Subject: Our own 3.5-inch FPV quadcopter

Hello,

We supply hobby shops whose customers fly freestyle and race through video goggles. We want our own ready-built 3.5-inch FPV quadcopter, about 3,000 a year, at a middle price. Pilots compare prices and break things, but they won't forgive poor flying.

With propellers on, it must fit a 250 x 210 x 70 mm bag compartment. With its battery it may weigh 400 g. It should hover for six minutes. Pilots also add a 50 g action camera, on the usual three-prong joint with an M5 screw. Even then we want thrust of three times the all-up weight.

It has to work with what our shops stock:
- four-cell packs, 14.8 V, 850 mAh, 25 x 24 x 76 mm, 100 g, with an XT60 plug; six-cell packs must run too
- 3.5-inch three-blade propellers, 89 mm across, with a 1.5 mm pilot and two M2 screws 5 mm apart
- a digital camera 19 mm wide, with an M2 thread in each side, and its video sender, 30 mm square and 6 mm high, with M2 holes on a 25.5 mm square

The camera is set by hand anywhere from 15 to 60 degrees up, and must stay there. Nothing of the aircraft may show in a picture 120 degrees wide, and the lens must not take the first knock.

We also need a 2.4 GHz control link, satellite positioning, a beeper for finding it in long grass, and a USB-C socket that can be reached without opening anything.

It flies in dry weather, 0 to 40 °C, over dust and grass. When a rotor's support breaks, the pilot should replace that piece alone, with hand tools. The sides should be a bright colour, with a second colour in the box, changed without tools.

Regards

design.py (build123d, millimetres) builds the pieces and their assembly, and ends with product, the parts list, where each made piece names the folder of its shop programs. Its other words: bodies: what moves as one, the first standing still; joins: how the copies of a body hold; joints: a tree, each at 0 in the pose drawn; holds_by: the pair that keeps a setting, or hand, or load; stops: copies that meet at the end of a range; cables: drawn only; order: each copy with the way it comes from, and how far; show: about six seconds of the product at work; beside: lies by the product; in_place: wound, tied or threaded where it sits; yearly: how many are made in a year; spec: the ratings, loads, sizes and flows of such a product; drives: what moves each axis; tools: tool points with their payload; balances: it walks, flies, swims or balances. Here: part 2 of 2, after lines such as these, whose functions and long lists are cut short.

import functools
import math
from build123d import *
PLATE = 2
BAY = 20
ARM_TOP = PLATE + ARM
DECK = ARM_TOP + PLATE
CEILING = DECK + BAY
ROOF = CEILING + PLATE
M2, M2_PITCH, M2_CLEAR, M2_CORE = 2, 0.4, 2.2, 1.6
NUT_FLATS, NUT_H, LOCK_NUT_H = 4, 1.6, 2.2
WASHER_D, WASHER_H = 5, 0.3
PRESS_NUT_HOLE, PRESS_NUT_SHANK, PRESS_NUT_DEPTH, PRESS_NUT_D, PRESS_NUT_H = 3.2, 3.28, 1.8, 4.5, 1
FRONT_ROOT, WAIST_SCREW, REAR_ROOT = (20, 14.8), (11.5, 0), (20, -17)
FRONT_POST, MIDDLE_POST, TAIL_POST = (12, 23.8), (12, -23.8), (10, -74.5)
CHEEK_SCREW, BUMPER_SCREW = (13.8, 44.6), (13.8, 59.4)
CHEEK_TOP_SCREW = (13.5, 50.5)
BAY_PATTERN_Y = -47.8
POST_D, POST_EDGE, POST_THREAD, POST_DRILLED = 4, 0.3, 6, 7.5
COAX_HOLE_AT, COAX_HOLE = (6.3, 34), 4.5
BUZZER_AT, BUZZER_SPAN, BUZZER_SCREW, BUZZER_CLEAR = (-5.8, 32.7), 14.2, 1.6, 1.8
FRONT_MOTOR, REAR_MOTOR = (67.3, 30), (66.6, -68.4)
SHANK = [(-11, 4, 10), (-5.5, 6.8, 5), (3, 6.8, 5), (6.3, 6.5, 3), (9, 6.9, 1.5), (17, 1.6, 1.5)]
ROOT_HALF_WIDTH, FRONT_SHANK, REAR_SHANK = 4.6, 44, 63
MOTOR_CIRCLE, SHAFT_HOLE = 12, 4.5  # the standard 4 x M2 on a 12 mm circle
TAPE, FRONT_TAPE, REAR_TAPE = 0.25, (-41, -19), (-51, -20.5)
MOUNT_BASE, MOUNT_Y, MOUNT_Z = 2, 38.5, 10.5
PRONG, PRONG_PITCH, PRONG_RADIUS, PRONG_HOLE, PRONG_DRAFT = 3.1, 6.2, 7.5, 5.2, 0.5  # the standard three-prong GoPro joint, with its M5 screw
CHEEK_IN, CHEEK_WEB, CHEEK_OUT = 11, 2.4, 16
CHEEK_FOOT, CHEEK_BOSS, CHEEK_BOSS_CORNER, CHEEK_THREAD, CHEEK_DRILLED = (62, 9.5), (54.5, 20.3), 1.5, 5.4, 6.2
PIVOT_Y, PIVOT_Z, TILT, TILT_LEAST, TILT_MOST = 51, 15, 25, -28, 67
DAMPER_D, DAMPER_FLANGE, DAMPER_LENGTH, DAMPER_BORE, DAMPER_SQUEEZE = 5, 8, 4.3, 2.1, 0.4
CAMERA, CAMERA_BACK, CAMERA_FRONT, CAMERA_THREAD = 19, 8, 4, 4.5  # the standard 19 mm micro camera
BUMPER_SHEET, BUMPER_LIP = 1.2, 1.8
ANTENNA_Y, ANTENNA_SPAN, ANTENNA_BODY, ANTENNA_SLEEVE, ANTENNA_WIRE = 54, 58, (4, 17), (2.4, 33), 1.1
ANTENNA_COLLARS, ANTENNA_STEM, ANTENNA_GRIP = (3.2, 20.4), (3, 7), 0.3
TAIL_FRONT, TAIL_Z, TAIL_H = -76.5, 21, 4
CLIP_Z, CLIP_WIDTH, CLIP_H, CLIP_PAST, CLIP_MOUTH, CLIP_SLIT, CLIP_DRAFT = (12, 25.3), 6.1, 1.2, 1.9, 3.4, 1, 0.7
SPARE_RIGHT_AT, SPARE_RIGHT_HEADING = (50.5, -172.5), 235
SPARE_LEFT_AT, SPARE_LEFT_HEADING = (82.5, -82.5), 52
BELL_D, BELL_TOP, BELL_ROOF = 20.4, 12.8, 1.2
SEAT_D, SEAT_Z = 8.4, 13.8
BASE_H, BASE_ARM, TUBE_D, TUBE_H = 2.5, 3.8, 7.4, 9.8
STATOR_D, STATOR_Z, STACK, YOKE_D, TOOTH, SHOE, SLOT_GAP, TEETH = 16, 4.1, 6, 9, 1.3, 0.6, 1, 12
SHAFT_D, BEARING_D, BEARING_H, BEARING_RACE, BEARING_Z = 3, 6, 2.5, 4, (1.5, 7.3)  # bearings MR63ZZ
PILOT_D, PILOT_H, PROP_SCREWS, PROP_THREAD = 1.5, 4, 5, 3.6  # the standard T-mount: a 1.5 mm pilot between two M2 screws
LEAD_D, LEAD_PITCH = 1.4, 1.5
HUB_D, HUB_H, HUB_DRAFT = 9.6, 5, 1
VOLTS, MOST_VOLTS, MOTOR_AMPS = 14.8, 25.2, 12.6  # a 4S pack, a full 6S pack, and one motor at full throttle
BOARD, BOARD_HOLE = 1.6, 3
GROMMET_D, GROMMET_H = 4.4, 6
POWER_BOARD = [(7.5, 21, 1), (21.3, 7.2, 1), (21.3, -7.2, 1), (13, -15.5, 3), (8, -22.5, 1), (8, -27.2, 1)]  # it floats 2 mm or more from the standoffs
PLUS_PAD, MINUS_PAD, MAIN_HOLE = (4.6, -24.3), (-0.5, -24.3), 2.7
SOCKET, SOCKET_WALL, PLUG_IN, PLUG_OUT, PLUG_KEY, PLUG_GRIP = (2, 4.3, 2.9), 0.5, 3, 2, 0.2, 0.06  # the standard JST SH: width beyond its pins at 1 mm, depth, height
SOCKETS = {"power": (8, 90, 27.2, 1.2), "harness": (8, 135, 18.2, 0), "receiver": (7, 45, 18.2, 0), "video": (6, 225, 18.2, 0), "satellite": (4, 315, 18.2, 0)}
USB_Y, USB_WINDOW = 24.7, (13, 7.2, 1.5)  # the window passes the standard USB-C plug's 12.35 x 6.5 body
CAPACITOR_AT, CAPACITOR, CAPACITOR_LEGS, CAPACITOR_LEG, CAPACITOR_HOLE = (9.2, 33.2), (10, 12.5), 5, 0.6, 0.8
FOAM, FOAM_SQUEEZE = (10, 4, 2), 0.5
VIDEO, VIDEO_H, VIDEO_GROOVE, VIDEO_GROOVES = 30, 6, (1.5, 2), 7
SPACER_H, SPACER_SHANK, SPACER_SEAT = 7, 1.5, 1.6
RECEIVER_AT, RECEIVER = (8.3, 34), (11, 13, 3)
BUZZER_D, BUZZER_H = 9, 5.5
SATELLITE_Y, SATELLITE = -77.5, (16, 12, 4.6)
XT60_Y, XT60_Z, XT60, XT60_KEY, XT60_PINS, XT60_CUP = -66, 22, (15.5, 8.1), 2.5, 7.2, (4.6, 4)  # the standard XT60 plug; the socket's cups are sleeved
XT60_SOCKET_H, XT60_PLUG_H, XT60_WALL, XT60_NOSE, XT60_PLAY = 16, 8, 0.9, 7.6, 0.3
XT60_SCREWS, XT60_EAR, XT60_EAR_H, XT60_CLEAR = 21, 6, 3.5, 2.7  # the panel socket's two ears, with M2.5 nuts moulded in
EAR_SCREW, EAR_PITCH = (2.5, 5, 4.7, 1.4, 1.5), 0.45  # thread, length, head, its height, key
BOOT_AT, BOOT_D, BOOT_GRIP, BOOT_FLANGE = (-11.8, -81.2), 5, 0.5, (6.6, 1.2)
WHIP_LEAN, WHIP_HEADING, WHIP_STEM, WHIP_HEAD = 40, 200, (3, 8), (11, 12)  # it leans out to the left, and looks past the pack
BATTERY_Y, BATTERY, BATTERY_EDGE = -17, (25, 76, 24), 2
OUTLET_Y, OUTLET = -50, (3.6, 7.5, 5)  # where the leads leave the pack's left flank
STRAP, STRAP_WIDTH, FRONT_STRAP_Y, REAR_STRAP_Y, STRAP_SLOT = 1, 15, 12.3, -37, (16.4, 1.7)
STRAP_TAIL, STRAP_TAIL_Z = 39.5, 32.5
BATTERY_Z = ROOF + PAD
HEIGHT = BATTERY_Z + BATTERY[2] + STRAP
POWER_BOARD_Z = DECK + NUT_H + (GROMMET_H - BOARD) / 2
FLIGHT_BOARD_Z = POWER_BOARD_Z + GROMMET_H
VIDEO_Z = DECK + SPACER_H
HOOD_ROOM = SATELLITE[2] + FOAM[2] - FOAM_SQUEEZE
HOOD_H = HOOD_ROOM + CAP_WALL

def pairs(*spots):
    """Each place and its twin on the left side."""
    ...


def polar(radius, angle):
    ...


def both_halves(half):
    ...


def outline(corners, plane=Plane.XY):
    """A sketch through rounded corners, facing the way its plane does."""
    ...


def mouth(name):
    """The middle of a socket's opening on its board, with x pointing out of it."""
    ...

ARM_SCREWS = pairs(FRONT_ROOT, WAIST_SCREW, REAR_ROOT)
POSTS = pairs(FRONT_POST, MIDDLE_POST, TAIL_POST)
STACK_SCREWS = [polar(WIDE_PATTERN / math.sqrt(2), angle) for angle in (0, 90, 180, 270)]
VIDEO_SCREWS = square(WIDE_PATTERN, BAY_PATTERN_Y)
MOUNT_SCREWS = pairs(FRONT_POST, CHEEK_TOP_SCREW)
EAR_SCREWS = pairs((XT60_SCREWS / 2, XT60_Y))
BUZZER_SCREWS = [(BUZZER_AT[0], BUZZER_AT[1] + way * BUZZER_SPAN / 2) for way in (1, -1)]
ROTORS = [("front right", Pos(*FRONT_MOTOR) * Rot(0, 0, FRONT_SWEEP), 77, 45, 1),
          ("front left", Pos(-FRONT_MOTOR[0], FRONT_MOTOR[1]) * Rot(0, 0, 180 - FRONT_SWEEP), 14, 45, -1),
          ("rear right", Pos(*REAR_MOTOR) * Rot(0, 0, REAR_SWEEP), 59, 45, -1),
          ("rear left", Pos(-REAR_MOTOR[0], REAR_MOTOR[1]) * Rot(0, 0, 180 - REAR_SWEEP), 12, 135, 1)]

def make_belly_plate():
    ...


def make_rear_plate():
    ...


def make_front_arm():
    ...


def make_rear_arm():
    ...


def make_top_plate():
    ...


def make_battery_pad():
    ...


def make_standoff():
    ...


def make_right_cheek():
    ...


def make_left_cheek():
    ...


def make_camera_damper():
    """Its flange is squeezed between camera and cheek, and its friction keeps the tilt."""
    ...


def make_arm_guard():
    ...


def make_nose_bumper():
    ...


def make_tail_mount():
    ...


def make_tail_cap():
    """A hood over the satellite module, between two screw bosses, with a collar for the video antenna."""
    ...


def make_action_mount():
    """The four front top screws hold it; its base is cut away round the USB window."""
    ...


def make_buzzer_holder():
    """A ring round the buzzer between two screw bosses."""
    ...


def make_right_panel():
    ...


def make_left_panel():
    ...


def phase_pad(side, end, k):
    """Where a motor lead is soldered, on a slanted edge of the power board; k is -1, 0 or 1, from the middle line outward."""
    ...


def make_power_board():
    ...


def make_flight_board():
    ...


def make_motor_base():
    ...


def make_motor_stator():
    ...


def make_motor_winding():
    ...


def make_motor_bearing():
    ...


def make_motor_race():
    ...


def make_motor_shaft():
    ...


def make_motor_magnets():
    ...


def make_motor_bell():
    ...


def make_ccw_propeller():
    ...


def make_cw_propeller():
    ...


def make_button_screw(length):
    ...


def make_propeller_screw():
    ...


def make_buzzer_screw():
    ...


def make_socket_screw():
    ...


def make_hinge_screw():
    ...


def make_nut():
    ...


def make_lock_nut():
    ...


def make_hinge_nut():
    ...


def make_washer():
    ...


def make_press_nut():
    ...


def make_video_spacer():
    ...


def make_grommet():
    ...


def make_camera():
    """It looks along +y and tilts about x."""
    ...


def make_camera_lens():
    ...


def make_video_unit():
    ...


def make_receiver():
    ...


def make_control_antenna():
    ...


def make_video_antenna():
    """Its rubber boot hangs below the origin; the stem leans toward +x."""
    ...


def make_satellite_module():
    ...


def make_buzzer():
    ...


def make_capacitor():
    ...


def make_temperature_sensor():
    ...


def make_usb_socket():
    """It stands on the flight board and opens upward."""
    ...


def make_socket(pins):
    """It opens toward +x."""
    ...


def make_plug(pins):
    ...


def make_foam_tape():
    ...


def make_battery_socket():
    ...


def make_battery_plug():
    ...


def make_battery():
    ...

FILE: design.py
def strap(tail):
    """A loop round the pack and through the top plate, closed on the left side. A loose tail is pressed down before flight."""
    wide, high = BATTERY[0], HEIGHT - STRAP - CEILING
    half = [(wide / 2, CEILING, 0), (wide / 2, CEILING + high, BATTERY_EDGE)]
    around = [(wide / 2 + STRAP, CEILING - STRAP, STRAP), (wide / 2 + STRAP, HEIGHT, BATTERY_EDGE + STRAP)]
    with BuildPart() as loop:
        extrude(outline(both_halves(around), Plane.XZ), STRAP_WIDTH / 2, both=True)
        extrude(outline(both_halves(half), Plane.XZ), STRAP_WIDTH / 2, both=True, mode=Mode.SUBTRACT)
        with Locations((-wide / 2 - STRAP, 0, STRAP_TAIL_Z)):
            Box(STRAP, STRAP_WIDTH, HEIGHT - STRAP_TAIL_Z - 2 * BATTERY_EDGE, align=(Align.MAX, Align.CENTER, Align.MIN))
        if tail:
            root = -wide / 2 - STRAP
            end = [(root, STRAP_WIDTH / 2, 0), (-tail, STRAP_WIDTH / 2, 3), (-tail, -STRAP_WIDTH / 2, 3), (root, -STRAP_WIDTH / 2, 0)]
            extrude(outline(end, Plane.XY.offset(STRAP_TAIL_Z)), STRAP)
    return loop.part


def make_front_strap():
    return strap(STRAP_TAIL)


def make_rear_strap():
    return strap(0)


def arm_tape(span, shank):
    """Cloth tape round the arm and the three motor leads on top of it."""
    neck, neck_width, _ = SHANK[0]
    with BuildPart() as tape:
        for wall, mode in ((TAPE, Mode.ADD), (0, Mode.SUBTRACT)):
            sections = []
            for s in span:
                wide = neck_width + (ROOT_HALF_WIDTH - neck_width) * (neck - s) / (shank + neck) + wall
                half = [(wide, PLATE - wall, 0), (wide, ARM_TOP + wall, 0), (LEAD_PITCH + LEAD_D / 2 + wall, ARM_TOP + LEAD_D + 0.2 + wall, 0)]
                sections.append(outline(both_halves(half), Plane.YZ.offset(s)))
            loft(sections, mode=mode)
    return tape.part


def make_front_tape():
    return arm_tape(FRONT_TAPE, FRONT_SHANK)


def make_rear_tape():
    return arm_tape(REAR_TAPE, REAR_SHANK)


# Places

ON_BACK = Pos(0, 0, HEIGHT) * Rot(0, 180, 0)
FROM_BELOW = Rot(180, 0, 0)
MOTORS = [ON_BACK * place * Pos(0, 0, ARM_TOP) for _, place, *_ in ROTORS]
BELLS = [ON_BACK * Pos(*tuple(place.position)[:2], ARM_TOP) * Rot(0, 0, blade) for _, place, blade, *_ in ROTORS]
CAMERA_PLACE = ON_BACK * Pos(0, PIVOT_Y, PIVOT_Z) * Rot(TILT, 0, 0)
DAMPER_END = CAMERA / 2 + DAMPER_LENGTH
CAP_TOP = ROOF + HOOD_H
HINGE = ON_BACK * Pos(0, MOUNT_Y, ROOF + MOUNT_Z)
HINGE_FACE = PRONG_PITCH + PRONG / 2 - (MOUNT_Z - MOUNT_BASE) * math.tan(math.radians(PRONG_DRAFT))
RECEIVER_Z = PLATE + FOAM[2]


def at(x=0, y=0, z=0):
    return ON_BACK * Pos(x, y, z)


def board_top(socket_name):
    return BOARD + (POWER_BOARD_Z if socket_name == "power" else FLIGHT_BOARD_Z)


def spare(spot, turn, side):
    lean = math.degrees(math.atan2(FRONT_POST[0] - TAIL_POST[0], FRONT_POST[1] - TAIL_POST[1]))
    toe = Pos(-side * (FRONT_POST[0] - CLIP_PAST), -FRONT_POST[1] - CLIP_WIDTH / 2, -CEILING / 2)
    return Pos(*spot) * Rot(0, 0, turn - 90) * Rot(0, -side * 90, 0) * Rot(0, 0, side * lean) * toe


if __name__ == "__main__":
    front_arm, rear_arm, standoff, guard, damper = make_front_arm(), make_rear_arm(), make_standoff(), make_arm_guard(), make_camera_damper()
    right_panel, left_panel, ccw, cw = make_right_panel(), make_left_panel(), make_ccw_propeller(), make_cw_propeller()
    base, stator, winding, bearing = make_motor_base(), make_motor_stator(), make_motor_winding(), make_motor_bearing()
    race, shaft, magnets, bell = make_motor_race(), make_motor_shaft(), make_motor_magnets(), make_motor_bell()
    screw = {length: make_button_screw(length) for length in (6, 8, 10, 12, 14, 20)}
    propeller_screw, buzzer_screw, nut, washer = make_propeller_screw(), make_buzzer_screw(), make_nut(), make_washer()
    press_nut, grommet, foam, front_tape, rear_tape = make_press_nut(), make_grommet(), make_foam_tape(), make_front_tape(), make_rear_tape()
    socket, plug = ({pins: make(pins) for pins in (4, 6, 7, 8)} for make in (make_socket, make_plug))
    lock_nut, spacer, ear_screw = make_lock_nut(), make_video_spacer(), make_socket_screw()
    arm_sides = [at(z=PLATE), at(z=ARM_TOP) * Rot(0, 180, 0)]
    sides = [Rot(0, 90, 0), Rot(0, -90, 0)]
    assembly = Compound(children=[
        at() * make_belly_plate(),  # Belly plate-1
        at(z=ARM_TOP) * make_rear_plate(),  # Rear plate-1
        at(z=CEILING) * make_top_plate(),  # Top plate-1
        *[side * ROTORS[0][1] * front_arm for side in arm_sides],  # Front arm
        *[side * ROTORS[2][1] * rear_arm for side in arm_sides],  # Rear arm
        *[at(x, y, DECK) * press_nut for x, y in ARM_SCREWS],  # Press nut
        *[at(x, y) * FROM_BELOW * screw[8] for x, y in ARM_SCREWS],  # Arm screw
        *[at(x, y, DECK) * standoff for x, y in POSTS],  # Standoff
        *[at(x, y) * FROM_BELOW * screw[12] for x, y in POSTS[:4]],  # Standoff screw
        *[at(x, y, ARM_TOP) * FROM_BELOW * screw[6] for x, y in POSTS[4:]],  # Tail screw
        *[at(x, y, ROOF) * screw[6] for x, y in pairs(MIDDLE_POST)],  # Top screw
        at(z=ROOF) * make_action_mount(),  # Action mount-1
        *[at(x, y, ROOF + MOUNT_BASE) * screw[8] for x, y in MOUNT_SCREWS],  # Mount screw
        HINGE * sides[0] * Pos(0, 0, HINGE_FACE) * make_hinge_screw(),  # Hinge screw-1
        HINGE * sides[1] * Pos(0, 0, HINGE_FACE) * make_hinge_nut(),  # Hinge nut-1
        *[ON_BACK * place * guard for _, place, *_ in ROTORS],  # Arm guard
        *[ON_BACK * place * front_tape for _, place, *_ in ROTORS[:2]],  # Front tape
        *[ON_BACK * place * rear_tape for _, place, *_ in ROTORS[2:]],  # Rear tape
        at() * right_panel,  # Right panel-1
        at() * left_panel,  # Left panel-1
        spare(SPARE_RIGHT_AT, SPARE_RIGHT_HEADING, 1) * right_panel,  # Spare right panel-1
        spare(SPARE_LEFT_AT, SPARE_LEFT_HEADING, -1) * left_panel,  # Spare left panel-1
        at() * make_nose_bumper(),  # Nose bumper-1
        *[at(x, y, -BUMPER_SHEET) * FROM_BELOW * screw[8] for x, y in pairs(BUMPER_SCREW)],  # Bumper screw
        at(0, ANTENNA_Y, -ANTENNA_BODY[0] / 2) * make_control_antenna(),  # Control antenna-1
        at() * make_right_cheek(),  # Right cheek-1
        at() * make_left_cheek(),  # Left cheek-1
        *[at(x, y) * FROM_BELOW * screw[6] for x, y in pairs(CHEEK_SCREW)],  # Cheek screw
        *[CAMERA_PLACE * side * Pos(0, 0, CHEEK_IN) * damper for side in sides],  # Camera damper
        CAMERA_PLACE * make_camera(),  # Camera-1
        CAMERA_PLACE * make_camera_lens(),  # Camera lens-1
        *[CAMERA_PLACE * side * Pos(0, 0, DAMPER_END) * washer for side in sides],  # Camera washer
        *[CAMERA_PLACE * side * Pos(0, 0, DAMPER_END + WASHER_H) * screw[8] for side in sides],  # Camera screw
        at() * make_tail_mount(),  # Tail mount-1
        at(z=ROOF) * make_tail_cap(),  # Tail cap-1
        *[at(x, y, CAP_TOP) * screw[14] for x, y in POSTS[4:]],  # Cap screw
        *[place * base for place in MOTORS],  # Motor base
        *[place * stator for place in MOTORS],  # Motor stator
        *[place * winding for place in MOTORS],  # Motor winding
        *[place * Pos(0, 0, z) * bearing for place in MOTORS for z in BEARING_Z],  # Motor bearing
        *[place * Pos(0, 0, z) * race for place in BELLS for z in BEARING_Z],  # Motor race
        *[place * shaft for place in BELLS],  # Motor shaft
        *[place * magnets for place in BELLS],  # Motor magnets
        *[place * bell for place in BELLS],  # Motor bell
        *[ON_BACK * place * Pos(*polar(MOTOR_CIRCLE / 2, diagonal + turn), PLATE) * FROM_BELOW * screw[6] for _, place, _, diagonal, _ in ROTORS for turn in (0, 180)],  # Motor screw
        *[place * Pos(0, 0, SEAT_Z) * ccw for place in (BELLS[0], BELLS[3])],  # CCW propeller
        *[place * Pos(0, 0, SEAT_Z) * cw for place in (BELLS[1], BELLS[2])],  # CW propeller
        *[place * Pos(0, way * PROP_SCREWS / 2, SEAT_Z + HUB_H) * propeller_screw for place in BELLS for way in (1, -1)],  # Propeller screw
        *[at(x, y, ARM_TOP) * FROM_BELOW * screw[20] for x, y in STACK_SCREWS],  # Board screw
        *[at(x, y, DECK) * nut for x, y in STACK_SCREWS],  # Board nut
        *[at(x, y, DECK + NUT_H + 2 * GROMMET_H) * lock_nut for x, y in STACK_SCREWS],  # Lock nut
        *[at(x, y, z + BOARD / 2) * grommet for z in (POWER_BOARD_Z, FLIGHT_BOARD_Z) for x, y in STACK_SCREWS],  # Grommet
        at(z=POWER_BOARD_Z) * make_power_board(),  # Power board-1
        at(z=FLIGHT_BOARD_Z) * make_flight_board(),  # Flight board-1
        *[at(z=board_top(name)) * mouth(name) * socket[8] for name in ("power", "harness")],  # Socket 8-pin
        *[at(z=board_top(name)) * mouth(name) * plug[8] for name in ("power", "harness")],  # Plug 8-pin
        at(z=board_top("receiver")) * mouth("receiver") * socket[7],  # Socket 7-pin-1
        at(z=board_top("receiver")) * mouth("receiver") * plug[7],  # Plug 7-pin-1
        at(z=board_top("video")) * mouth("video") * socket[6],  # Socket 6-pin-1
        at(z=board_top("video")) * mouth("video") * plug[6],  # Plug 6-pin-1
        at(z=board_top("satellite")) * mouth("satellite") * socket[4],  # Socket 4-pin-1
        at(z=board_top("satellite")) * mouth("satellite") * plug[4],  # Plug 4-pin-1
        at(*CAPACITOR_AT, board_top("power")) * make_capacitor(),  # Capacitor-1
        at(z=board_top("power")) * make_temperature_sensor(),  # Temperature sensor-1
        at(0, USB_Y, FLIGHT_BOARD_Z + BOARD) * make_usb_socket(),  # USB socket-1
        *[place * foam for place in (*[at(*RECEIVER_AT, PLATE) * Pos(0, way * (RECEIVER[1] - FOAM[1]) / 2) for way in (1, -1)],
                                     at(0, SATELLITE_Y, ROOF + HOOD_ROOM - FOAM[2]))],  # Foam tape
        at(*RECEIVER_AT, RECEIVER_Z) * make_receiver(),  # Receiver-1
        at(*BUZZER_AT, PLATE) * make_buzzer_holder(),  # Buzzer holder-1
        at(*BUZZER_AT, PLATE) * make_buzzer(),  # Buzzer-1
        *[at(x, y) * FROM_BELOW * buzzer_screw for x, y in BUZZER_SCREWS],  # Buzzer screw
        *[at(x, y, DECK) * spacer for x, y in VIDEO_SCREWS],  # Video spacer
        at(0, BAY_PATTERN_Y, VIDEO_Z) * make_video_unit(),  # Video unit-1
        *[at(x, y, VIDEO_Z + VIDEO_H) * screw[10] for x, y in VIDEO_SCREWS],  # Video screw
        at(*BOOT_AT, CAP_TOP) * Rot(0, 0, WHIP_HEADING) * make_video_antenna(),  # Video antenna-1
        at(0, SATELLITE_Y, ROOF) * make_satellite_module(),  # Satellite module-1
        at(0, XT60_Y, XT60_Z) * make_battery_socket(),  # Battery socket-1
        *[at(x, y, ROOF) * ear_screw for x, y in EAR_SCREWS],  # Socket screw
        at(0, XT60_Y, XT60_Z + XT60_SOCKET_H) * make_battery_plug(),  # Battery plug-1
        at(z=ROOF) * make_battery_pad(),  # Battery pad-1
        at(0, BATTERY_Y, BATTERY_Z) * make_battery(),  # Battery-1
        at(y=FRONT_STRAP_Y) * make_front_strap(),  # Front strap-1
        at(y=REAR_STRAP_Y) * make_rear_strap(),  # Rear strap-1
    ])


def point(x, y, z):
    return [-x, y, HEIGHT - z]


def way(x, y, z):
    return [-x, y, -z]


def copies(name, last, first=1):
    return [f"{name}-{k}" for k in range(first, last + 1)]


def thread(male, start, end, d=M2, pitch=M2_PITCH):
    return {"male": male, "d": d, "pitch": pitch, "from": list(start), "to": list(end)}


def made(folder, material, finish, **more):
    return {"folder": folder, "material": material, "finish": finish, **more}


def bought(name, material, finish, grams, **more):
    return {"bought": name, "material": material, "finish": finish, "grams": grams, **more}


def button(length, finish="stainless steel", lock="thread-locking"):
    return bought(f"button head socket screw M2 x {length}, A2, with {lock} patch", "stainless steel 304", finish, round(0.08 + 0.02 * length, 2),
                  threads=[thread(True, (0, 0, 0), (0, 0, -length))])


def cheek_threads(side):
    ends = [(CHEEK_SCREW, PLATE, 1), (BUMPER_SCREW, PLATE, 1), (CHEEK_TOP_SCREW, CEILING, -1)]
    return [thread(False, (side * x, y, z), (side * x, y, z + inward * CHEEK_THREAD)) for (x, y), z, inward in ends]


def cable(d, finish, *stations):
    """Stations are (place, direction) on the frame, or (place, direction, body)."""
    return {"d": d, "finish": finish, "through": [[body[0] if body else "frame", point(*place), way(*direction)] for place, direction, *body in stations]}


def loom(colours, *stations):
    """Cores side by side at the ends and in two rows between them. A station may add the level direction in which they are spread."""
    def core(k, n, place, direction, spread=None):
        flat = spread or n in (0, len(stations) - 1)
        across = Vector(spread or (-direction[1], direction[0])).normalized()
        shift = across * (k - (len(colours) - 1) / 2) * (1 if flat else CORE_D / 2 + 0.05)
        return tuple(Vector(place) + shift + Vector(direction).normalized().cross(across) * (0 if flat else (k % 2 - 0.5) * CORE_D)), direction

    return [cable(CORE_D, f"{colour} silicone", *[core(k, n, *station) for n, station in enumerate(stations)]) for k, colour in enumerate(colours)]


def plug_end(name, toward=1, aside=0):
    return tuple((mouth(name) * Pos(PLUG_OUT, aside, board_top(name) + SOCKET[2] / 2)).position), (*polar(toward, SOCKETS[name][1]), 0)


def motor_leads(place, span):
    """Three leads from the stator, along the arm under the tape, through the panel's arch to the power board."""
    side, end = math.copysign(1, place.position.X), math.copysign(1, place.position.Y)
    inward = tuple((place * Pos(-1)).position - place.position)
    low, high = ARM_TOP + LEAD_D / 2 + 0.1, POWER_BOARD_Z + BOARD + LEAD_D / 2
    arch = 1 - (math.dist(FRONT_MOTOR, FRONT_ROOT) if end > 0 else math.dist(REAR_MOTOR, REAR_ROOT))
    return [cable(LEAD_D, "black silicone",
                  (tuple((place * Pos(-TUBE_D / 2 - 1, -side * end * k * LEAD_PITCH, ARM_TOP + BASE_H - LEAD_D / 2)).position), inward),
                  *[(tuple((place * Pos(s, -side * end * k * LEAD_PITCH, low)).position), inward) for s in (-BELL_D / 2 - 3, span[1], span[0])],
                  (tuple((place * Pos(arch, -side * end * k * LEAD_PITCH, high - 2.05)).position), (*inward[:2], 0.72)),
                  ((*phase_pad(side, end, k), high), (-side, -end * 0.4 * (k + 1), 0))) for k in (-1, 0, 1)]


CARBON = "phenolic laminate"
CARBON_LOOK = "#2b2d30 plastic"
MOTOR = "brushless outrunner motor 1606, 2900 KV, 4S to 6S, 14 A, T-mount"
CAMERA_UNIT = "digital FPV camera, 19 mm, 3.3 V from the video unit"
UP, DOWN, AFT = (0, 0, 1), (0, 0, -1), (0, -1, 0)
THRUST, FULL_RPM = 4.3, 32000  # one rotor at full throttle, in newtons
MAIN_D = 3
MAIN_BEND, MAIN_LOW = 3.1 * MAIN_D, DECK + MAIN_D / 2 + 0.1
MAIN_Z = POWER_BOARD_Z + BOARD + MAIN_D / 2
CORE_D, BYPASS = 0.7, 15.9  # the 30 AWG cores of the signal leads, and how far out they pass the standoffs
PLUG_Z = FLIGHT_BOARD_Z + BOARD + SOCKET[2] / 2
PLUG_TOP = XT60_Z + XT60_SOCKET_H + XT60_PLUG_H
VIDEO_PORT_Z = VIDEO_Z + (VIDEO_GROOVE[1] + VIDEO_H) / 2
VIDEO_FRONT, VIDEO_BACK = BAY_PATTERN_Y + VIDEO / 2, BAY_PATTERN_Y - VIDEO / 2
OUTLET_X, OUTLET_TOP = -(BATTERY[0] + OUTLET[0]) / 2, BATTERY_Z + OUTLET[2]
CAMERA_TAIL = (0, *(middle + step for middle, step in zip((PIVOT_Y, PIVOT_Z), polar(-CAMERA_BACK, TILT))))
CONNECTORS = dict(zip(copies("8-pin", 2) + ["7-pin-1", "6-pin-1", "4-pin-1"], SOCKETS))
PROPELLERS = ["CCW propeller-1", "CW propeller-1", "CW propeller-2", "CCW propeller-2"]


def motor_parts(k, turning):
    if turning:
        return [f"Motor bell-{k}", f"Motor magnets-{k}", f"Motor shaft-{k}", *copies("Motor race", 2 * k, 2 * k - 1)]
    return [f"Motor base-{k}", f"Motor stator-{k}", f"Motor winding-{k}", *copies("Motor bearing", 2 * k, 2 * k - 1)]


def put(names, direction, travel):
    return {"put": names, "from": way(*direction), "travel": travel}


def spin(turns):
    return {f"{name} rotor": sense * 360 * turns for name, *_, sense in ROTORS}


product = {
    "name": "Seeker35 DC 3.5-inch FPV quadcopter",
    "yearly": 3000,
    "pieces": {
        "Belly plate": made("belly_plate", CARBON, CARBON_LOOK),
        "Rear plate": made("rear_plate", CARBON, CARBON_LOOK),
        "Top plate": made("top_plate", CARBON, CARBON_LOOK),
        "Front arm": made("front_arm", CARBON, CARBON_LOOK),
        "Rear arm": made("rear_arm", CARBON, CARBON_LOOK),
        "Standoff": made("standoff", "aluminium 6061-T6", "black anodised",
                         threads=[thread(False, (0, 0, 0), (0, 0, POST_THREAD)), thread(False, (0, 0, BAY), (0, 0, BAY - POST_THREAD))]),
        "Right cheek": made("right_cheek", "aluminium 7075-T6", "black anodised", threads=cheek_threads(1)),
        "Left cheek": made("left_cheek", "aluminium 7075-T6", "black anodised", threads=cheek_threads(-1)),
        "Camera damper": made("camera_damper", "silicone", "black rubber"),
        "Right panel": made("right_panel", "PC", "#f07c10 plastic"),
        "Left panel": made("left_panel", "PC", "#f07c10 plastic"),
        "Spare right panel": made("right_panel", "PC", "black plastic"),
        "Spare left panel": made("left_panel", "PC", "black plastic"),
        "Arm guard": made("arm_guard", "TPU", "black plastic"),
        "Nose bumper": made("nose_bumper", "TPU", "black plastic"),
        "Tail mount": made("tail_mount", "TPU", "black plastic"),
        "Tail cap": made("tail_cap", "PC", "black plastic"),
        "Action mount": made("action_mount", "TPU", "black plastic"),
        "Buzzer holder": made("buzzer_holder", "PC", "black plastic"),
        "Battery pad": made("battery_pad", "rubber EPDM", "black rubber"),
        "Power board": made("power_board", "FR4", "black plastic"),
        "Flight board": made("flight_board", "FR4", "black plastic"),
        **{f"{hand} propeller": bought(f"three-blade propeller 3.5 x 2.5 inch, T-mount, balanced, {hand}", "PC", "#8c7f78 clear plastic", 1.4) for hand in ("CCW", "CW")},
        "Motor base": bought(MOTOR, "aluminium 7075", "black anodised", 0.9,
                             threads=[thread(False, (*polar(MOTOR_CIRCLE / 2, a), 0), (*polar(MOTOR_CIRCLE / 2, a), BASE_H)) for a in (45, 135, 225, 315)]),
        "Motor stator": bought(MOTOR, "silicon steel", "#3d5a4a paint", 4),
        "Motor winding": bought(MOTOR, "copper", "copper", 3.2),
        "Motor bearing": bought(MOTOR, "bearing steel", "steel", 0.2),
        "Motor race": bought(MOTOR, "bearing steel", "steel", 0.1),
        "Motor shaft": bought(MOTOR, "hardened steel", "steel", 0.8),
        "Motor magnets": bought(MOTOR, "neodymium magnets in a steel ring", "nickel", 4.5),
        "Motor bell": bought(MOTOR, "aluminium 7075", "#3a3b40 anodised", 1.5,
                             threads=[thread(False, (0, y, SEAT_Z), (0, y, SEAT_Z - PROP_THREAD)) for y in (PROP_SCREWS / 2, -PROP_SCREWS / 2)]),
        **{name: button(6) for name in ("Top screw", "Cheek screw", "Motor screw")},
        **{name: button(8) for name in ("Arm screw", "Bumper screw", "Camera screw", "Mount screw")},
        "Tail screw": button(6, "blackened steel"),
        "Video screw": button(10),
        "Standoff screw": button(12),
        "Cap screw": button(14, lock="nylon locking"),  # it passes through polycarbonate, which a locking adhesive would crack
        "Board screw": button(20),
        "Socket screw": bought("button head socket screw M2.5 x 5, A2, with thread-locking patch", "stainless steel 304", "stainless steel", 0.3,
                               threads=[thread(True, (0, 0, 0), (0, 0, -EAR_SCREW[1]), EAR_SCREW[0], EAR_PITCH)]),
        "Hinge screw": {"bought": "ISO7380 M5x25"},
        "Hinge nut": {"bought": "ISO7040 M5"},
        "Propeller screw": bought("socket cap screw M2 x 8, A2, with nylon locking patch", "stainless steel 304", "stainless steel", 0.3,
                                  threads=[thread(True, (0, 0, 0), (0, 0, -8))]),
        "Buzzer screw": bought("thread-forming screw for plastics 1.6 x 6", "steel", "blackened steel", 0.13,
                               threads=[thread(True, (0, 0, 0), (0, 0, -6), BUZZER_SCREW, -0.67)]),
        "Board nut": {"bought": "ISO4032 M2"},
        "Lock nut": {"bought": "ISO10511 M2"},
        "Video spacer": bought("knurled broaching standoff M2 x 7 for laminate", "stainless steel 304", "blackened steel", 0.75,
                               threads=[thread(False, (0, 0, SPACER_H), (0, 0, -SPACER_SHANK))]),
        "Camera washer": {"bought": "ISO7089 M2"},
        "Press nut": bought("knurled broaching nut M2 for laminate", "stainless steel 304", "stainless steel", 0.17,
                            threads=[thread(False, (0, 0, PRESS_NUT_H), (0, 0, -PRESS_NUT_DEPTH))]),
        "Grommet": bought("damping grommet M2 for a 3 mm hole in a 1.6 mm board", "silicone", "#2f6fd0 rubber", 0.05),
        "Front tape": bought("cloth harness tape, 22 wide", "fabric", "#1b1c20 fabric", 0.2),
        "Rear tape": bought("cloth harness tape, 30 wide", "fabric", "#1b1c20 fabric", 0.3),
        "Foam tape": bought("double-sided foam tape 10 x 4 x 2", "foam", "grey foam", 0.05),
        "Camera": bought(CAMERA_UNIT, "aluminium", "black anodised", 9,
                         threads=[thread(False, (side * CAMERA / 2, 0, 0), (side * (CAMERA / 2 - CAMERA_THREAD), 0, 0)) for side in (1, -1)]),
        "Camera lens": bought(CAMERA_UNIT, "glass", "#101830 plastic", 1),
        "Video unit": bought("digital video transmitter 5.8 GHz, 9 V 6 W, low power while disarmed, 25.5 mm pattern", "aluminium", "#4a4d52 anodised", 13),
        "Video antenna": bought("circularly polarised antenna 5.8 GHz on a flexible stem, with rubber boot and coaxial lead", "rubber", "black rubber", 2.5),
        "Receiver": bought("ExpressLRS receiver 2.4 GHz, 5 V 0.1 A, sleeved", "FR4", "#20242c plastic", 1),
        "Control antenna": bought("T dipole antenna 2.4 GHz with coaxial lead", "PVC", "#15171f plastic", 1.5),
        "Satellite module": bought("GNSS module with patch antenna, 5 V 0.05 A", "ceramic", "#c9b8a0 plastic", 2.6),
        "Buzzer": bought("active buzzer 9 x 5.5 with leads, 5 V 30 mA", "PBT", "black plastic", 0.8),
        "Capacitor": bought("polymer electrolytic capacitor 470 uF 35 V, 10 x 12.5", "aluminium", "#202226 plastic", 1.8),
        "Temperature sensor": bought("NTC thermistor 10 kilohm, surface mount, 2 x 1.25", "ceramic", "black plastic", 0.01),
        "USB socket": bought("USB-C 2.0 socket, upright, surface mount", "stainless steel 304", "stainless steel", 0.5),
        **{f"Socket {pins}-pin": bought(f"JST SH socket SM0{pins}B-SRSS-TB, side entry, 1 A", "PA6", "#e8e2d0 plastic", 0.02 * pins) for pins in (4, 6, 7, 8)},
        **{f"Plug {pins}-pin": bought(f"JST SH plug SHR-0{pins}V-S-B with crimped contacts, 1 A", "PA6", "white plastic", 0.015 * pins) for pins in (4, 6, 7, 8)},
        "Battery socket": bought("XT60 panel connector, male, with two M2.5 nuts, 30 A, 60 A peak", "PA6", "black plastic", 4.5,
                                 threads=[thread(False, (x, 0, CEILING - XT60_Z), (x, 0, CEILING - XT60_Z - XT60_EAR_H), EAR_SCREW[0], EAR_PITCH) for x, _ in EAR_SCREWS]),
        "Battery plug": bought("XT60 connector, female, 30 A, 60 A peak", "PA6", "#f2c218 plastic", 3.5),
        "Battery": bought("lithium polymer flight pack 4S 14.8 V 850 mAh 100C", "lithium polymer", "#25272b plastic", 100),
        "Front strap": bought("hook-and-loop battery strap 15 x 200", "fabric", "black fabric", 2.8, flexible=True),
        "Rear strap": bought("hook-and-loop battery strap 15 x 180", "fabric", "black fabric", 2.5, flexible=True),
    },
    "bodies": {
        "frame": ["Belly plate-1"],
        **{f"{name} rotor": [*motor_parts(k, True), PROPELLERS[k - 1], *copies("Propeller screw", 2 * k, 2 * k - 1)] for k, (name, *_) in enumerate(ROTORS, 1)},
        "camera": ["Camera-1", "Camera lens-1", *copies("Camera screw", 2), *copies("Camera washer", 2)],
    },
    "joins": [
        *[[nut_copy, "Rear plate-1", "press"] for nut_copy in copies("Press nut", 6) + copies("Video spacer", 4)],
        *[[f"Arm guard-{k}", arm_copy, "snap"] for k, arm_copy in enumerate(copies("Front arm", 2) + copies("Rear arm", 2), 1)],
        *[[f"{end} tape-{k}", f"{end} arm-{k}", "glue"] for end in ("Front", "Rear") for k in (1, 2)],
        *[[panel, f"Standoff-{k + first}", "snap"] for panel, first in (("Right panel-1", 1), ("Left panel-1", 2)) for k in (0, 2, 4)],
        *[["Tail mount-1", post, "press"] for post in copies("Standoff", 6, 5)],
        ["Video antenna-1", "Tail cap-1", "press"], ["Buzzer-1", "Buzzer holder-1", "glue"],
        ["Battery plug-1", "Battery socket-1", "press"],  # plugged, and held by its sprung contacts
        ["Battery pad-1", "Top plate-1", "glue"],
        ["Capacitor-1", "Power board-1", "solder"],
        ["Temperature sensor-1", "Power board-1", "solder"],
        ["USB socket-1", "Flight board-1", "solder"],
        *[[f"Socket {ends}", "Power board-1" if name == "power" else "Flight board-1", "solder"] for ends, name in CONNECTORS.items()],
        *[[f"Plug {ends}", f"Socket {ends}", "press"] for ends in CONNECTORS],  # plugged, and held by the housing's friction lock
        *[[strip, face, "glue"] for strip in copies("Foam tape", 2) for face in ("Belly plate-1", "Receiver-1")],
        ["Foam tape-3", "Tail cap-1", "glue"], ["Foam tape-3", "Satellite module-1", "glue"],
        ["Front strap-1", "Battery-1", "tie"], ["Rear strap-1", "Battery-1", "tie"],  # drawn tight and closed by hook and loop
    ],
    "joints": [
        *[{"name": f"{name} rotor", "type": "hinge", "on": "frame", "moves": f"{name} rotor", "at": point(*tuple(place.position)[:2], ARM_TOP + STATOR_Z), "axis": way(*UP)}
          for name, place, *_ in ROTORS],
        {"name": "camera tilt", "type": "hinge", "on": "frame", "moves": "camera", "at": point(0, PIVOT_Y, PIVOT_Z), "axis": way(1, 0, 0),
         "range": [TILT_LEAST - TILT, TILT_MOST - TILT], "holds_by": ["Camera damper-1", "Camera-1"]},
    ],
    "stops": [{"joint": "camera tilt", "at": end - TILT, "between": ["Camera-1", plate]} for end, plate in ((TILT_LEAST, "Belly plate-1"), (TILT_MOST, "Top plate-1"))],
    # Direct drives: 2900 KV give 3.3 mN m for each ampere over 0.8 A; rated at 8 A, peak at 14 A. The propeller asks 7 mN m in hover and 33 at full throttle.
    "drives": [{"joint": f"{name} rotor", "by": [f"Motor stator-{k}", f"Motor magnets-{k}"], "rated": 0.024, "peak": 0.043, "speed": FULL_RPM * 6, "brake": False}
               for k, (name, *_) in enumerate(ROTORS, 1)],
    "tools": [{"on": "Action mount-1", "at": point(0, MOUNT_Y, ROOF + MOUNT_Z), "payload_kg": 0.05}],
    "balances": True,
    "beside": ["Spare right panel-1", "Spare left panel-1"],
    # Pack rail, 14.8 V, 5 A in hover and 50 A at full throttle: battery, XT60, two 16 AWG leads, power board with its 470 uF capacitor.
    #   A 6S pack gives up to 25.2 V; above 17.5 V before arming, the flight board limits the output to two thirds until the pack is unplugged.
    #   A thermistor in the middle of the power board lets its processors cut the motor current back before it overheats.
    #   Each motor, 14 A at most, hangs by three 24 AWG leads on one of the board's four bridges, which also brakes it and senses its back-EMF.
    #   A step-down converter on the board makes 10 V, 0.2 A for its gate drivers and for the regulator of its processors, 3.3 V, 0.1 A.
    # The 8-core harness takes the pack rail (0.7 A) and the current reading up to the flight board, and four DShot signals down.
    # 9 V, 1 A from the flight board's first converter: the video unit, with UART 1, by 4 cores. The unit feeds and reads the camera
    #   by a micro-coaxial bundle, whose loop over the flight board pays out for the tilt, and has a coaxial lead to its antenna.
    #   It sends at low power until the aircraft is armed and the propellers blow through the side arches over its grooves.
    # 5 V, 1 A from the second converter: the receiver (UART 2, 4 cores, coaxial lead to the T antenna), the satellite module (UART 3, 4 cores)
    #   and the buzzer (low-side switch, 2 cores in the receiver's plug).
    # 3.3 V, 0.3 A from 5 V or USB: processor, gyro, barometer and log memory, all on the flight board. A TVS array guards the USB socket.
    # No lead is fast to the top plate, which comes off alone.
    # There is no stop button: disarming by radio or a lost link cuts the DShot signals, and the XT60 isolates the pack.
    "cables": [
        *[lead for (_, place, *_), span in zip(ROTORS, (FRONT_TAPE, FRONT_TAPE, REAR_TAPE, REAR_TAPE)) for lead in motor_leads(place, span)],
        *[cable(MAIN_D, finish, ((*pad, MAIN_Z), AFT), ((pad[0], POWER_BOARD[-1][1] + 1, MAIN_Z), AFT), ((pad[0], VIDEO_FRONT, (MAIN_Z + MAIN_LOW) / 2), (0, -1, -0.95)),
                ((pad[0], VIDEO_FRONT - 6.6, MAIN_LOW), AFT), ((pin, XT60_Y + MAIN_BEND, MAIN_LOW), AFT), ((pin, XT60_Y, MAIN_LOW + MAIN_BEND), UP))
          for finish, pad, pin in (("red silicone", PLUS_PAD, XT60_PINS / 2), ("black silicone", MINUS_PAD, -XT60_PINS / 2))],

        # The pack's own leads arch over to its left flank, with slack for the plug's stroke.
        cable(MAIN_D, "red silicone", ((XT60_PINS / 2, XT60_Y, PLUG_TOP - 0.5), UP), ((-4, -60.6, 54.9), (-0.85, 0.55, 0)), ((-13, -55.7, 46.5), (-0.2, 0.2, -1)),
              ((OUTLET_X, OUTLET_Y - 0.6 * MAIN_D, OUTLET_TOP), (0.1, 0.75, -1))),
        cable(MAIN_D, "black silicone", ((-XT60_PINS / 2, XT60_Y, PLUG_TOP - 0.5), UP), ((-10.6, -59.7, 54.9), (-1, 1, 0)), ((-15.4, -51.9, 48.6), (0, 0.5, -1)),
              ((OUTLET_X, OUTLET_Y + 0.6 * MAIN_D, OUTLET_TOP), (-0.1, 0.45, -1))),
        cable(1.1, "black rubber", ((0, ANTENNA_Y - ANTENNA_STEM[1], -ANTENNA_BODY[0] / 2), AFT), ((3.5, 37.3, -3), (0.6, -0.8, 0)), ((*COAX_HOLE_AT, PLATE / 2), UP),
              ((*COAX_HOLE_AT, RECEIVER_Z), UP)),
        *loom(("red", "black", "yellow", "grey", "white", "white", "white", "white"), plug_end("power"), ((-7.3, 34.5, 14.8), (-1, 0, 0.2)),
              ((-BYPASS, FRONT_POST[1], PLUG_Z + 0.8), (-0.15, -1, 0.1)), plug_end("harness", toward=-1)),
        *loom(("red", "black", "yellow", "white"), plug_end("receiver", aside=-1.5), ((BYPASS + 0.6, FRONT_POST[1], PLUG_Z), (-0.1, 1, -0.3)),
              ((15, 30.2, 12.4), (-0.1, 0.45, -1)), ((RECEIVER_AT[0] + 3.2, RECEIVER_AT[1] + 1, RECEIVER_Z + RECEIVER[2]), (-0.4, 0.6, -0.7))),
        *loom(("red", "black"), plug_end("receiver", aside=2.5), ((BYPASS - 1, FRONT_POST[1], PLUG_Z - 2), (0, 1, -0.6)), ((14.8, 27.7, 12.5), (-0.1, 0.1, -1), (-1, 0)),
              ((9, 28.5, 9), (-1, 0.15, 0), (0, -1)), ((0, 31.8, 10.4), (-1, 0.4, 0), (0, -1)), ((BUZZER_AT[0] + 2.5, BUZZER_AT[1], PLATE + BUZZER_H), DOWN, (0, -1))),
        *loom(("red", "black", "white", "grey"), plug_end("video", aside=-1), ((-BYPASS, MIDDLE_POST[1], PLUG_Z - 0.3), (0.1, -1, -0.1)),
              ((-12, VIDEO_FRONT, VIDEO_PORT_Z), (0.3, -1, 0))),
        *loom(("red", "black", "white", "green"), plug_end("satellite"), ((BYPASS, MIDDLE_POST[1], PLUG_Z - 1), (-0.1, -1, -0.4)),
              ((11.3, -29.7, 14.3), (-0.7, -0.5, -0.5)), *[((8.2, y, VIDEO_Z - 3), AFT) for y in (VIDEO_FRONT - 3, VIDEO_BACK + 1)],
              ((6, -70.5, 14.5), (-0.5, -0.6, 0.6)), ((0, TAIL_POST[1], TAIL_Z + 1), UP, (1, 0)), ((0, TAIL_POST[1], ROOF), UP, (1, 0))),
        cable(1.1, "black rubber", ((-8, VIDEO_BACK, VIDEO_PORT_Z - 1), AFT), ((-7, -69, VIDEO_PORT_Z - 1), (0.4, -1, 0)), ((-4.3, -73.7, TAIL_Z + 0.5), UP),
              ((-7.3, -78.8, CEILING - 2), (-0.8, -0.6, 0)), ((*BOOT_AT, ROOF), UP)),
        cable(1.2, "black fabric", (CAMERA_TAIL, (0, *polar(-1, TILT)), "camera"), ((-1, 37.3, PIVOT_Z + 0.3), (-0.3, -0.3, 1)), ((-7.3, USB_Y + 3, PLUG_Z + 1), (-0.15, -1, 0)),
              *[((x, y, PLUG_Z + 2.7), AFT) for x, y in ((-7.5, 16), (7, -1), (-7.5, -18))], ((-5, VIDEO_FRONT, VIDEO_PORT_Z), AFT)),
    ],
    "order": [
        {"put": ["Rear plate-1"]},
        put(copies("Press nut", 6) + copies("Video spacer", 4), UP, 4),
        put(copies("Board screw", 4), DOWN, 22),
        put(copies("Board nut", 4), UP, 20),
        put(copies("Front arm", 2), DOWN, 8),
        put(copies("Rear arm", 2), DOWN, 8),
        put(["Belly plate-1"], DOWN, 8),
        put(copies("Arm screw", 6), DOWN, 10),
        put(copies("Standoff", 6), UP, 5),
        put(copies("Standoff screw", 4) + copies("Tail screw", 2), DOWN, 14),
        *[put([f"Arm guard-{k}"], tuple((place * Pos(1)).position - place.position), 15) for k, (_, place, *_) in enumerate(ROTORS, 1)],
        *[put(motor_parts(k, False) + motor_parts(k, True), UP, 10) for k in range(1, 5)],
        put(copies("Motor screw", 8), DOWN, 10),
        {"group": "sounder", "steps": [{"put": ["Buzzer holder-1"]}, put(["Buzzer-1"], DOWN, 6)]},
        put(["@sounder"], UP, 10),
        put(copies("Buzzer screw", 2), DOWN, 8),
        put(["Control antenna-1"], DOWN, 6),
        put(copies("Foam tape", 2), UP, 10),
        put(["Receiver-1"], UP, 10),
        put(["Tail mount-1"], UP, 18),
        {"group": "power stage", "steps": [{"put": ["Power board-1"]}, put(["Socket 8-pin-1", "Capacitor-1", "Temperature sensor-1"], UP, 8), put(copies("Grommet", 4), UP, 6)]},
        put(["@power stage"], UP, 20),
        {"put": copies("Front tape", 2) + copies("Rear tape", 2), "in_place": "wound"},
        {"group": "flight controller", "steps": [
            {"put": ["Flight board-1"]}, put([f"Socket {ends}" for ends in list(CONNECTORS)[1:]] + ["USB socket-1"], UP, 6), put(copies("Grommet", 8, 5), UP, 6)]},
        put(["@flight controller"], UP, 15),
        put(copies("Lock nut", 4), UP, 6),
        *[put([f"Plug {ends}"], (*polar(1, SOCKETS[name][1]), 0), PLUG_IN + 0.3) for ends, name in CONNECTORS.items()],
        {"group": "cage", "steps": [
            {"put": ["Camera-1", "Camera lens-1"]},
            *[step for side, k, cheek in ((1, 1, "Right cheek-1"), (-1, 2, "Left cheek-1"))
              for step in (put([name], (side, 0, 0), 10) for name in (f"Camera damper-{k}", cheek, f"Camera washer-{k}", f"Camera screw-{k}"))]]},
        put(["@cage"], UP, 10),
        put(copies("Cheek screw", 2), DOWN, 8),
        put(["Nose bumper-1"], DOWN, 8),
        put(copies("Bumper screw", 2), DOWN, 10),
        put(["Video unit-1"], UP, 15),
        put(copies("Video screw", 4), UP, 12),
        put(["Battery socket-1"], UP, 12),
        {"group": "lid", "steps": [{"put": ["Top plate-1"]}, put(["Battery pad-1"], UP, 5), {"put": ["Front strap-1", "Rear strap-1"], "in_place": "threaded"}]},
        put(["@lid"], UP, 14),
        put(copies("Top screw", 2) + copies("Socket screw", 2), UP, 10),
        {"group": "camera seat", "steps": [{"put": ["Action mount-1"]}, put(["Hinge screw-1"], (1, 0, 0), 27), put(["Hinge nut-1"], (-1, 0, 0), 12)]},
        put(["@camera seat"], UP, 10),
        put(copies("Mount screw", 4), UP, 10),
        {"group": "tail unit", "steps": [{"put": ["Tail cap-1"]}, put(["Video antenna-1"], UP, 10), put(["Foam tape-3"], DOWN, 8), put(["Satellite module-1"], DOWN, 8)]},
        put(["@tail unit"], UP, 14),
        put(copies("Cap screw", 2), UP, 16),
        put(["Right panel-1"], (1, 0, 0), 12),
        put(["Left panel-1"], (-1, 0, 0), 12),
        put(PROPELLERS, UP, 8),
        put(copies("Propeller screw", 8), UP, 10),
        put(["Battery-1"], UP, 30),
        put(["Battery plug-1"], UP, 9),
        put(["Spare right panel-1", "Spare left panel-1"], DOWN, 10),
    ],
    "show": [
        {"move": {"camera tilt": 35}, "seconds": 1},
        {"move": {"camera tilt": 0}, "seconds": 0.8},
        {"move": spin(2), "seconds": 1.5},
        {"move": spin(11), "seconds": 3, "steady": True},
    ],
    "spec": {"grams": 365, "volts": VOLTS,
             "loads": [{"on": base, "newtons": THRUST, "way": way(*UP), "at": point(*tuple(place.position)[:2], ARM_TOP)}
                       for base, (_, place, *_) in zip(copies("Motor base", 4), ROTORS)]},
}
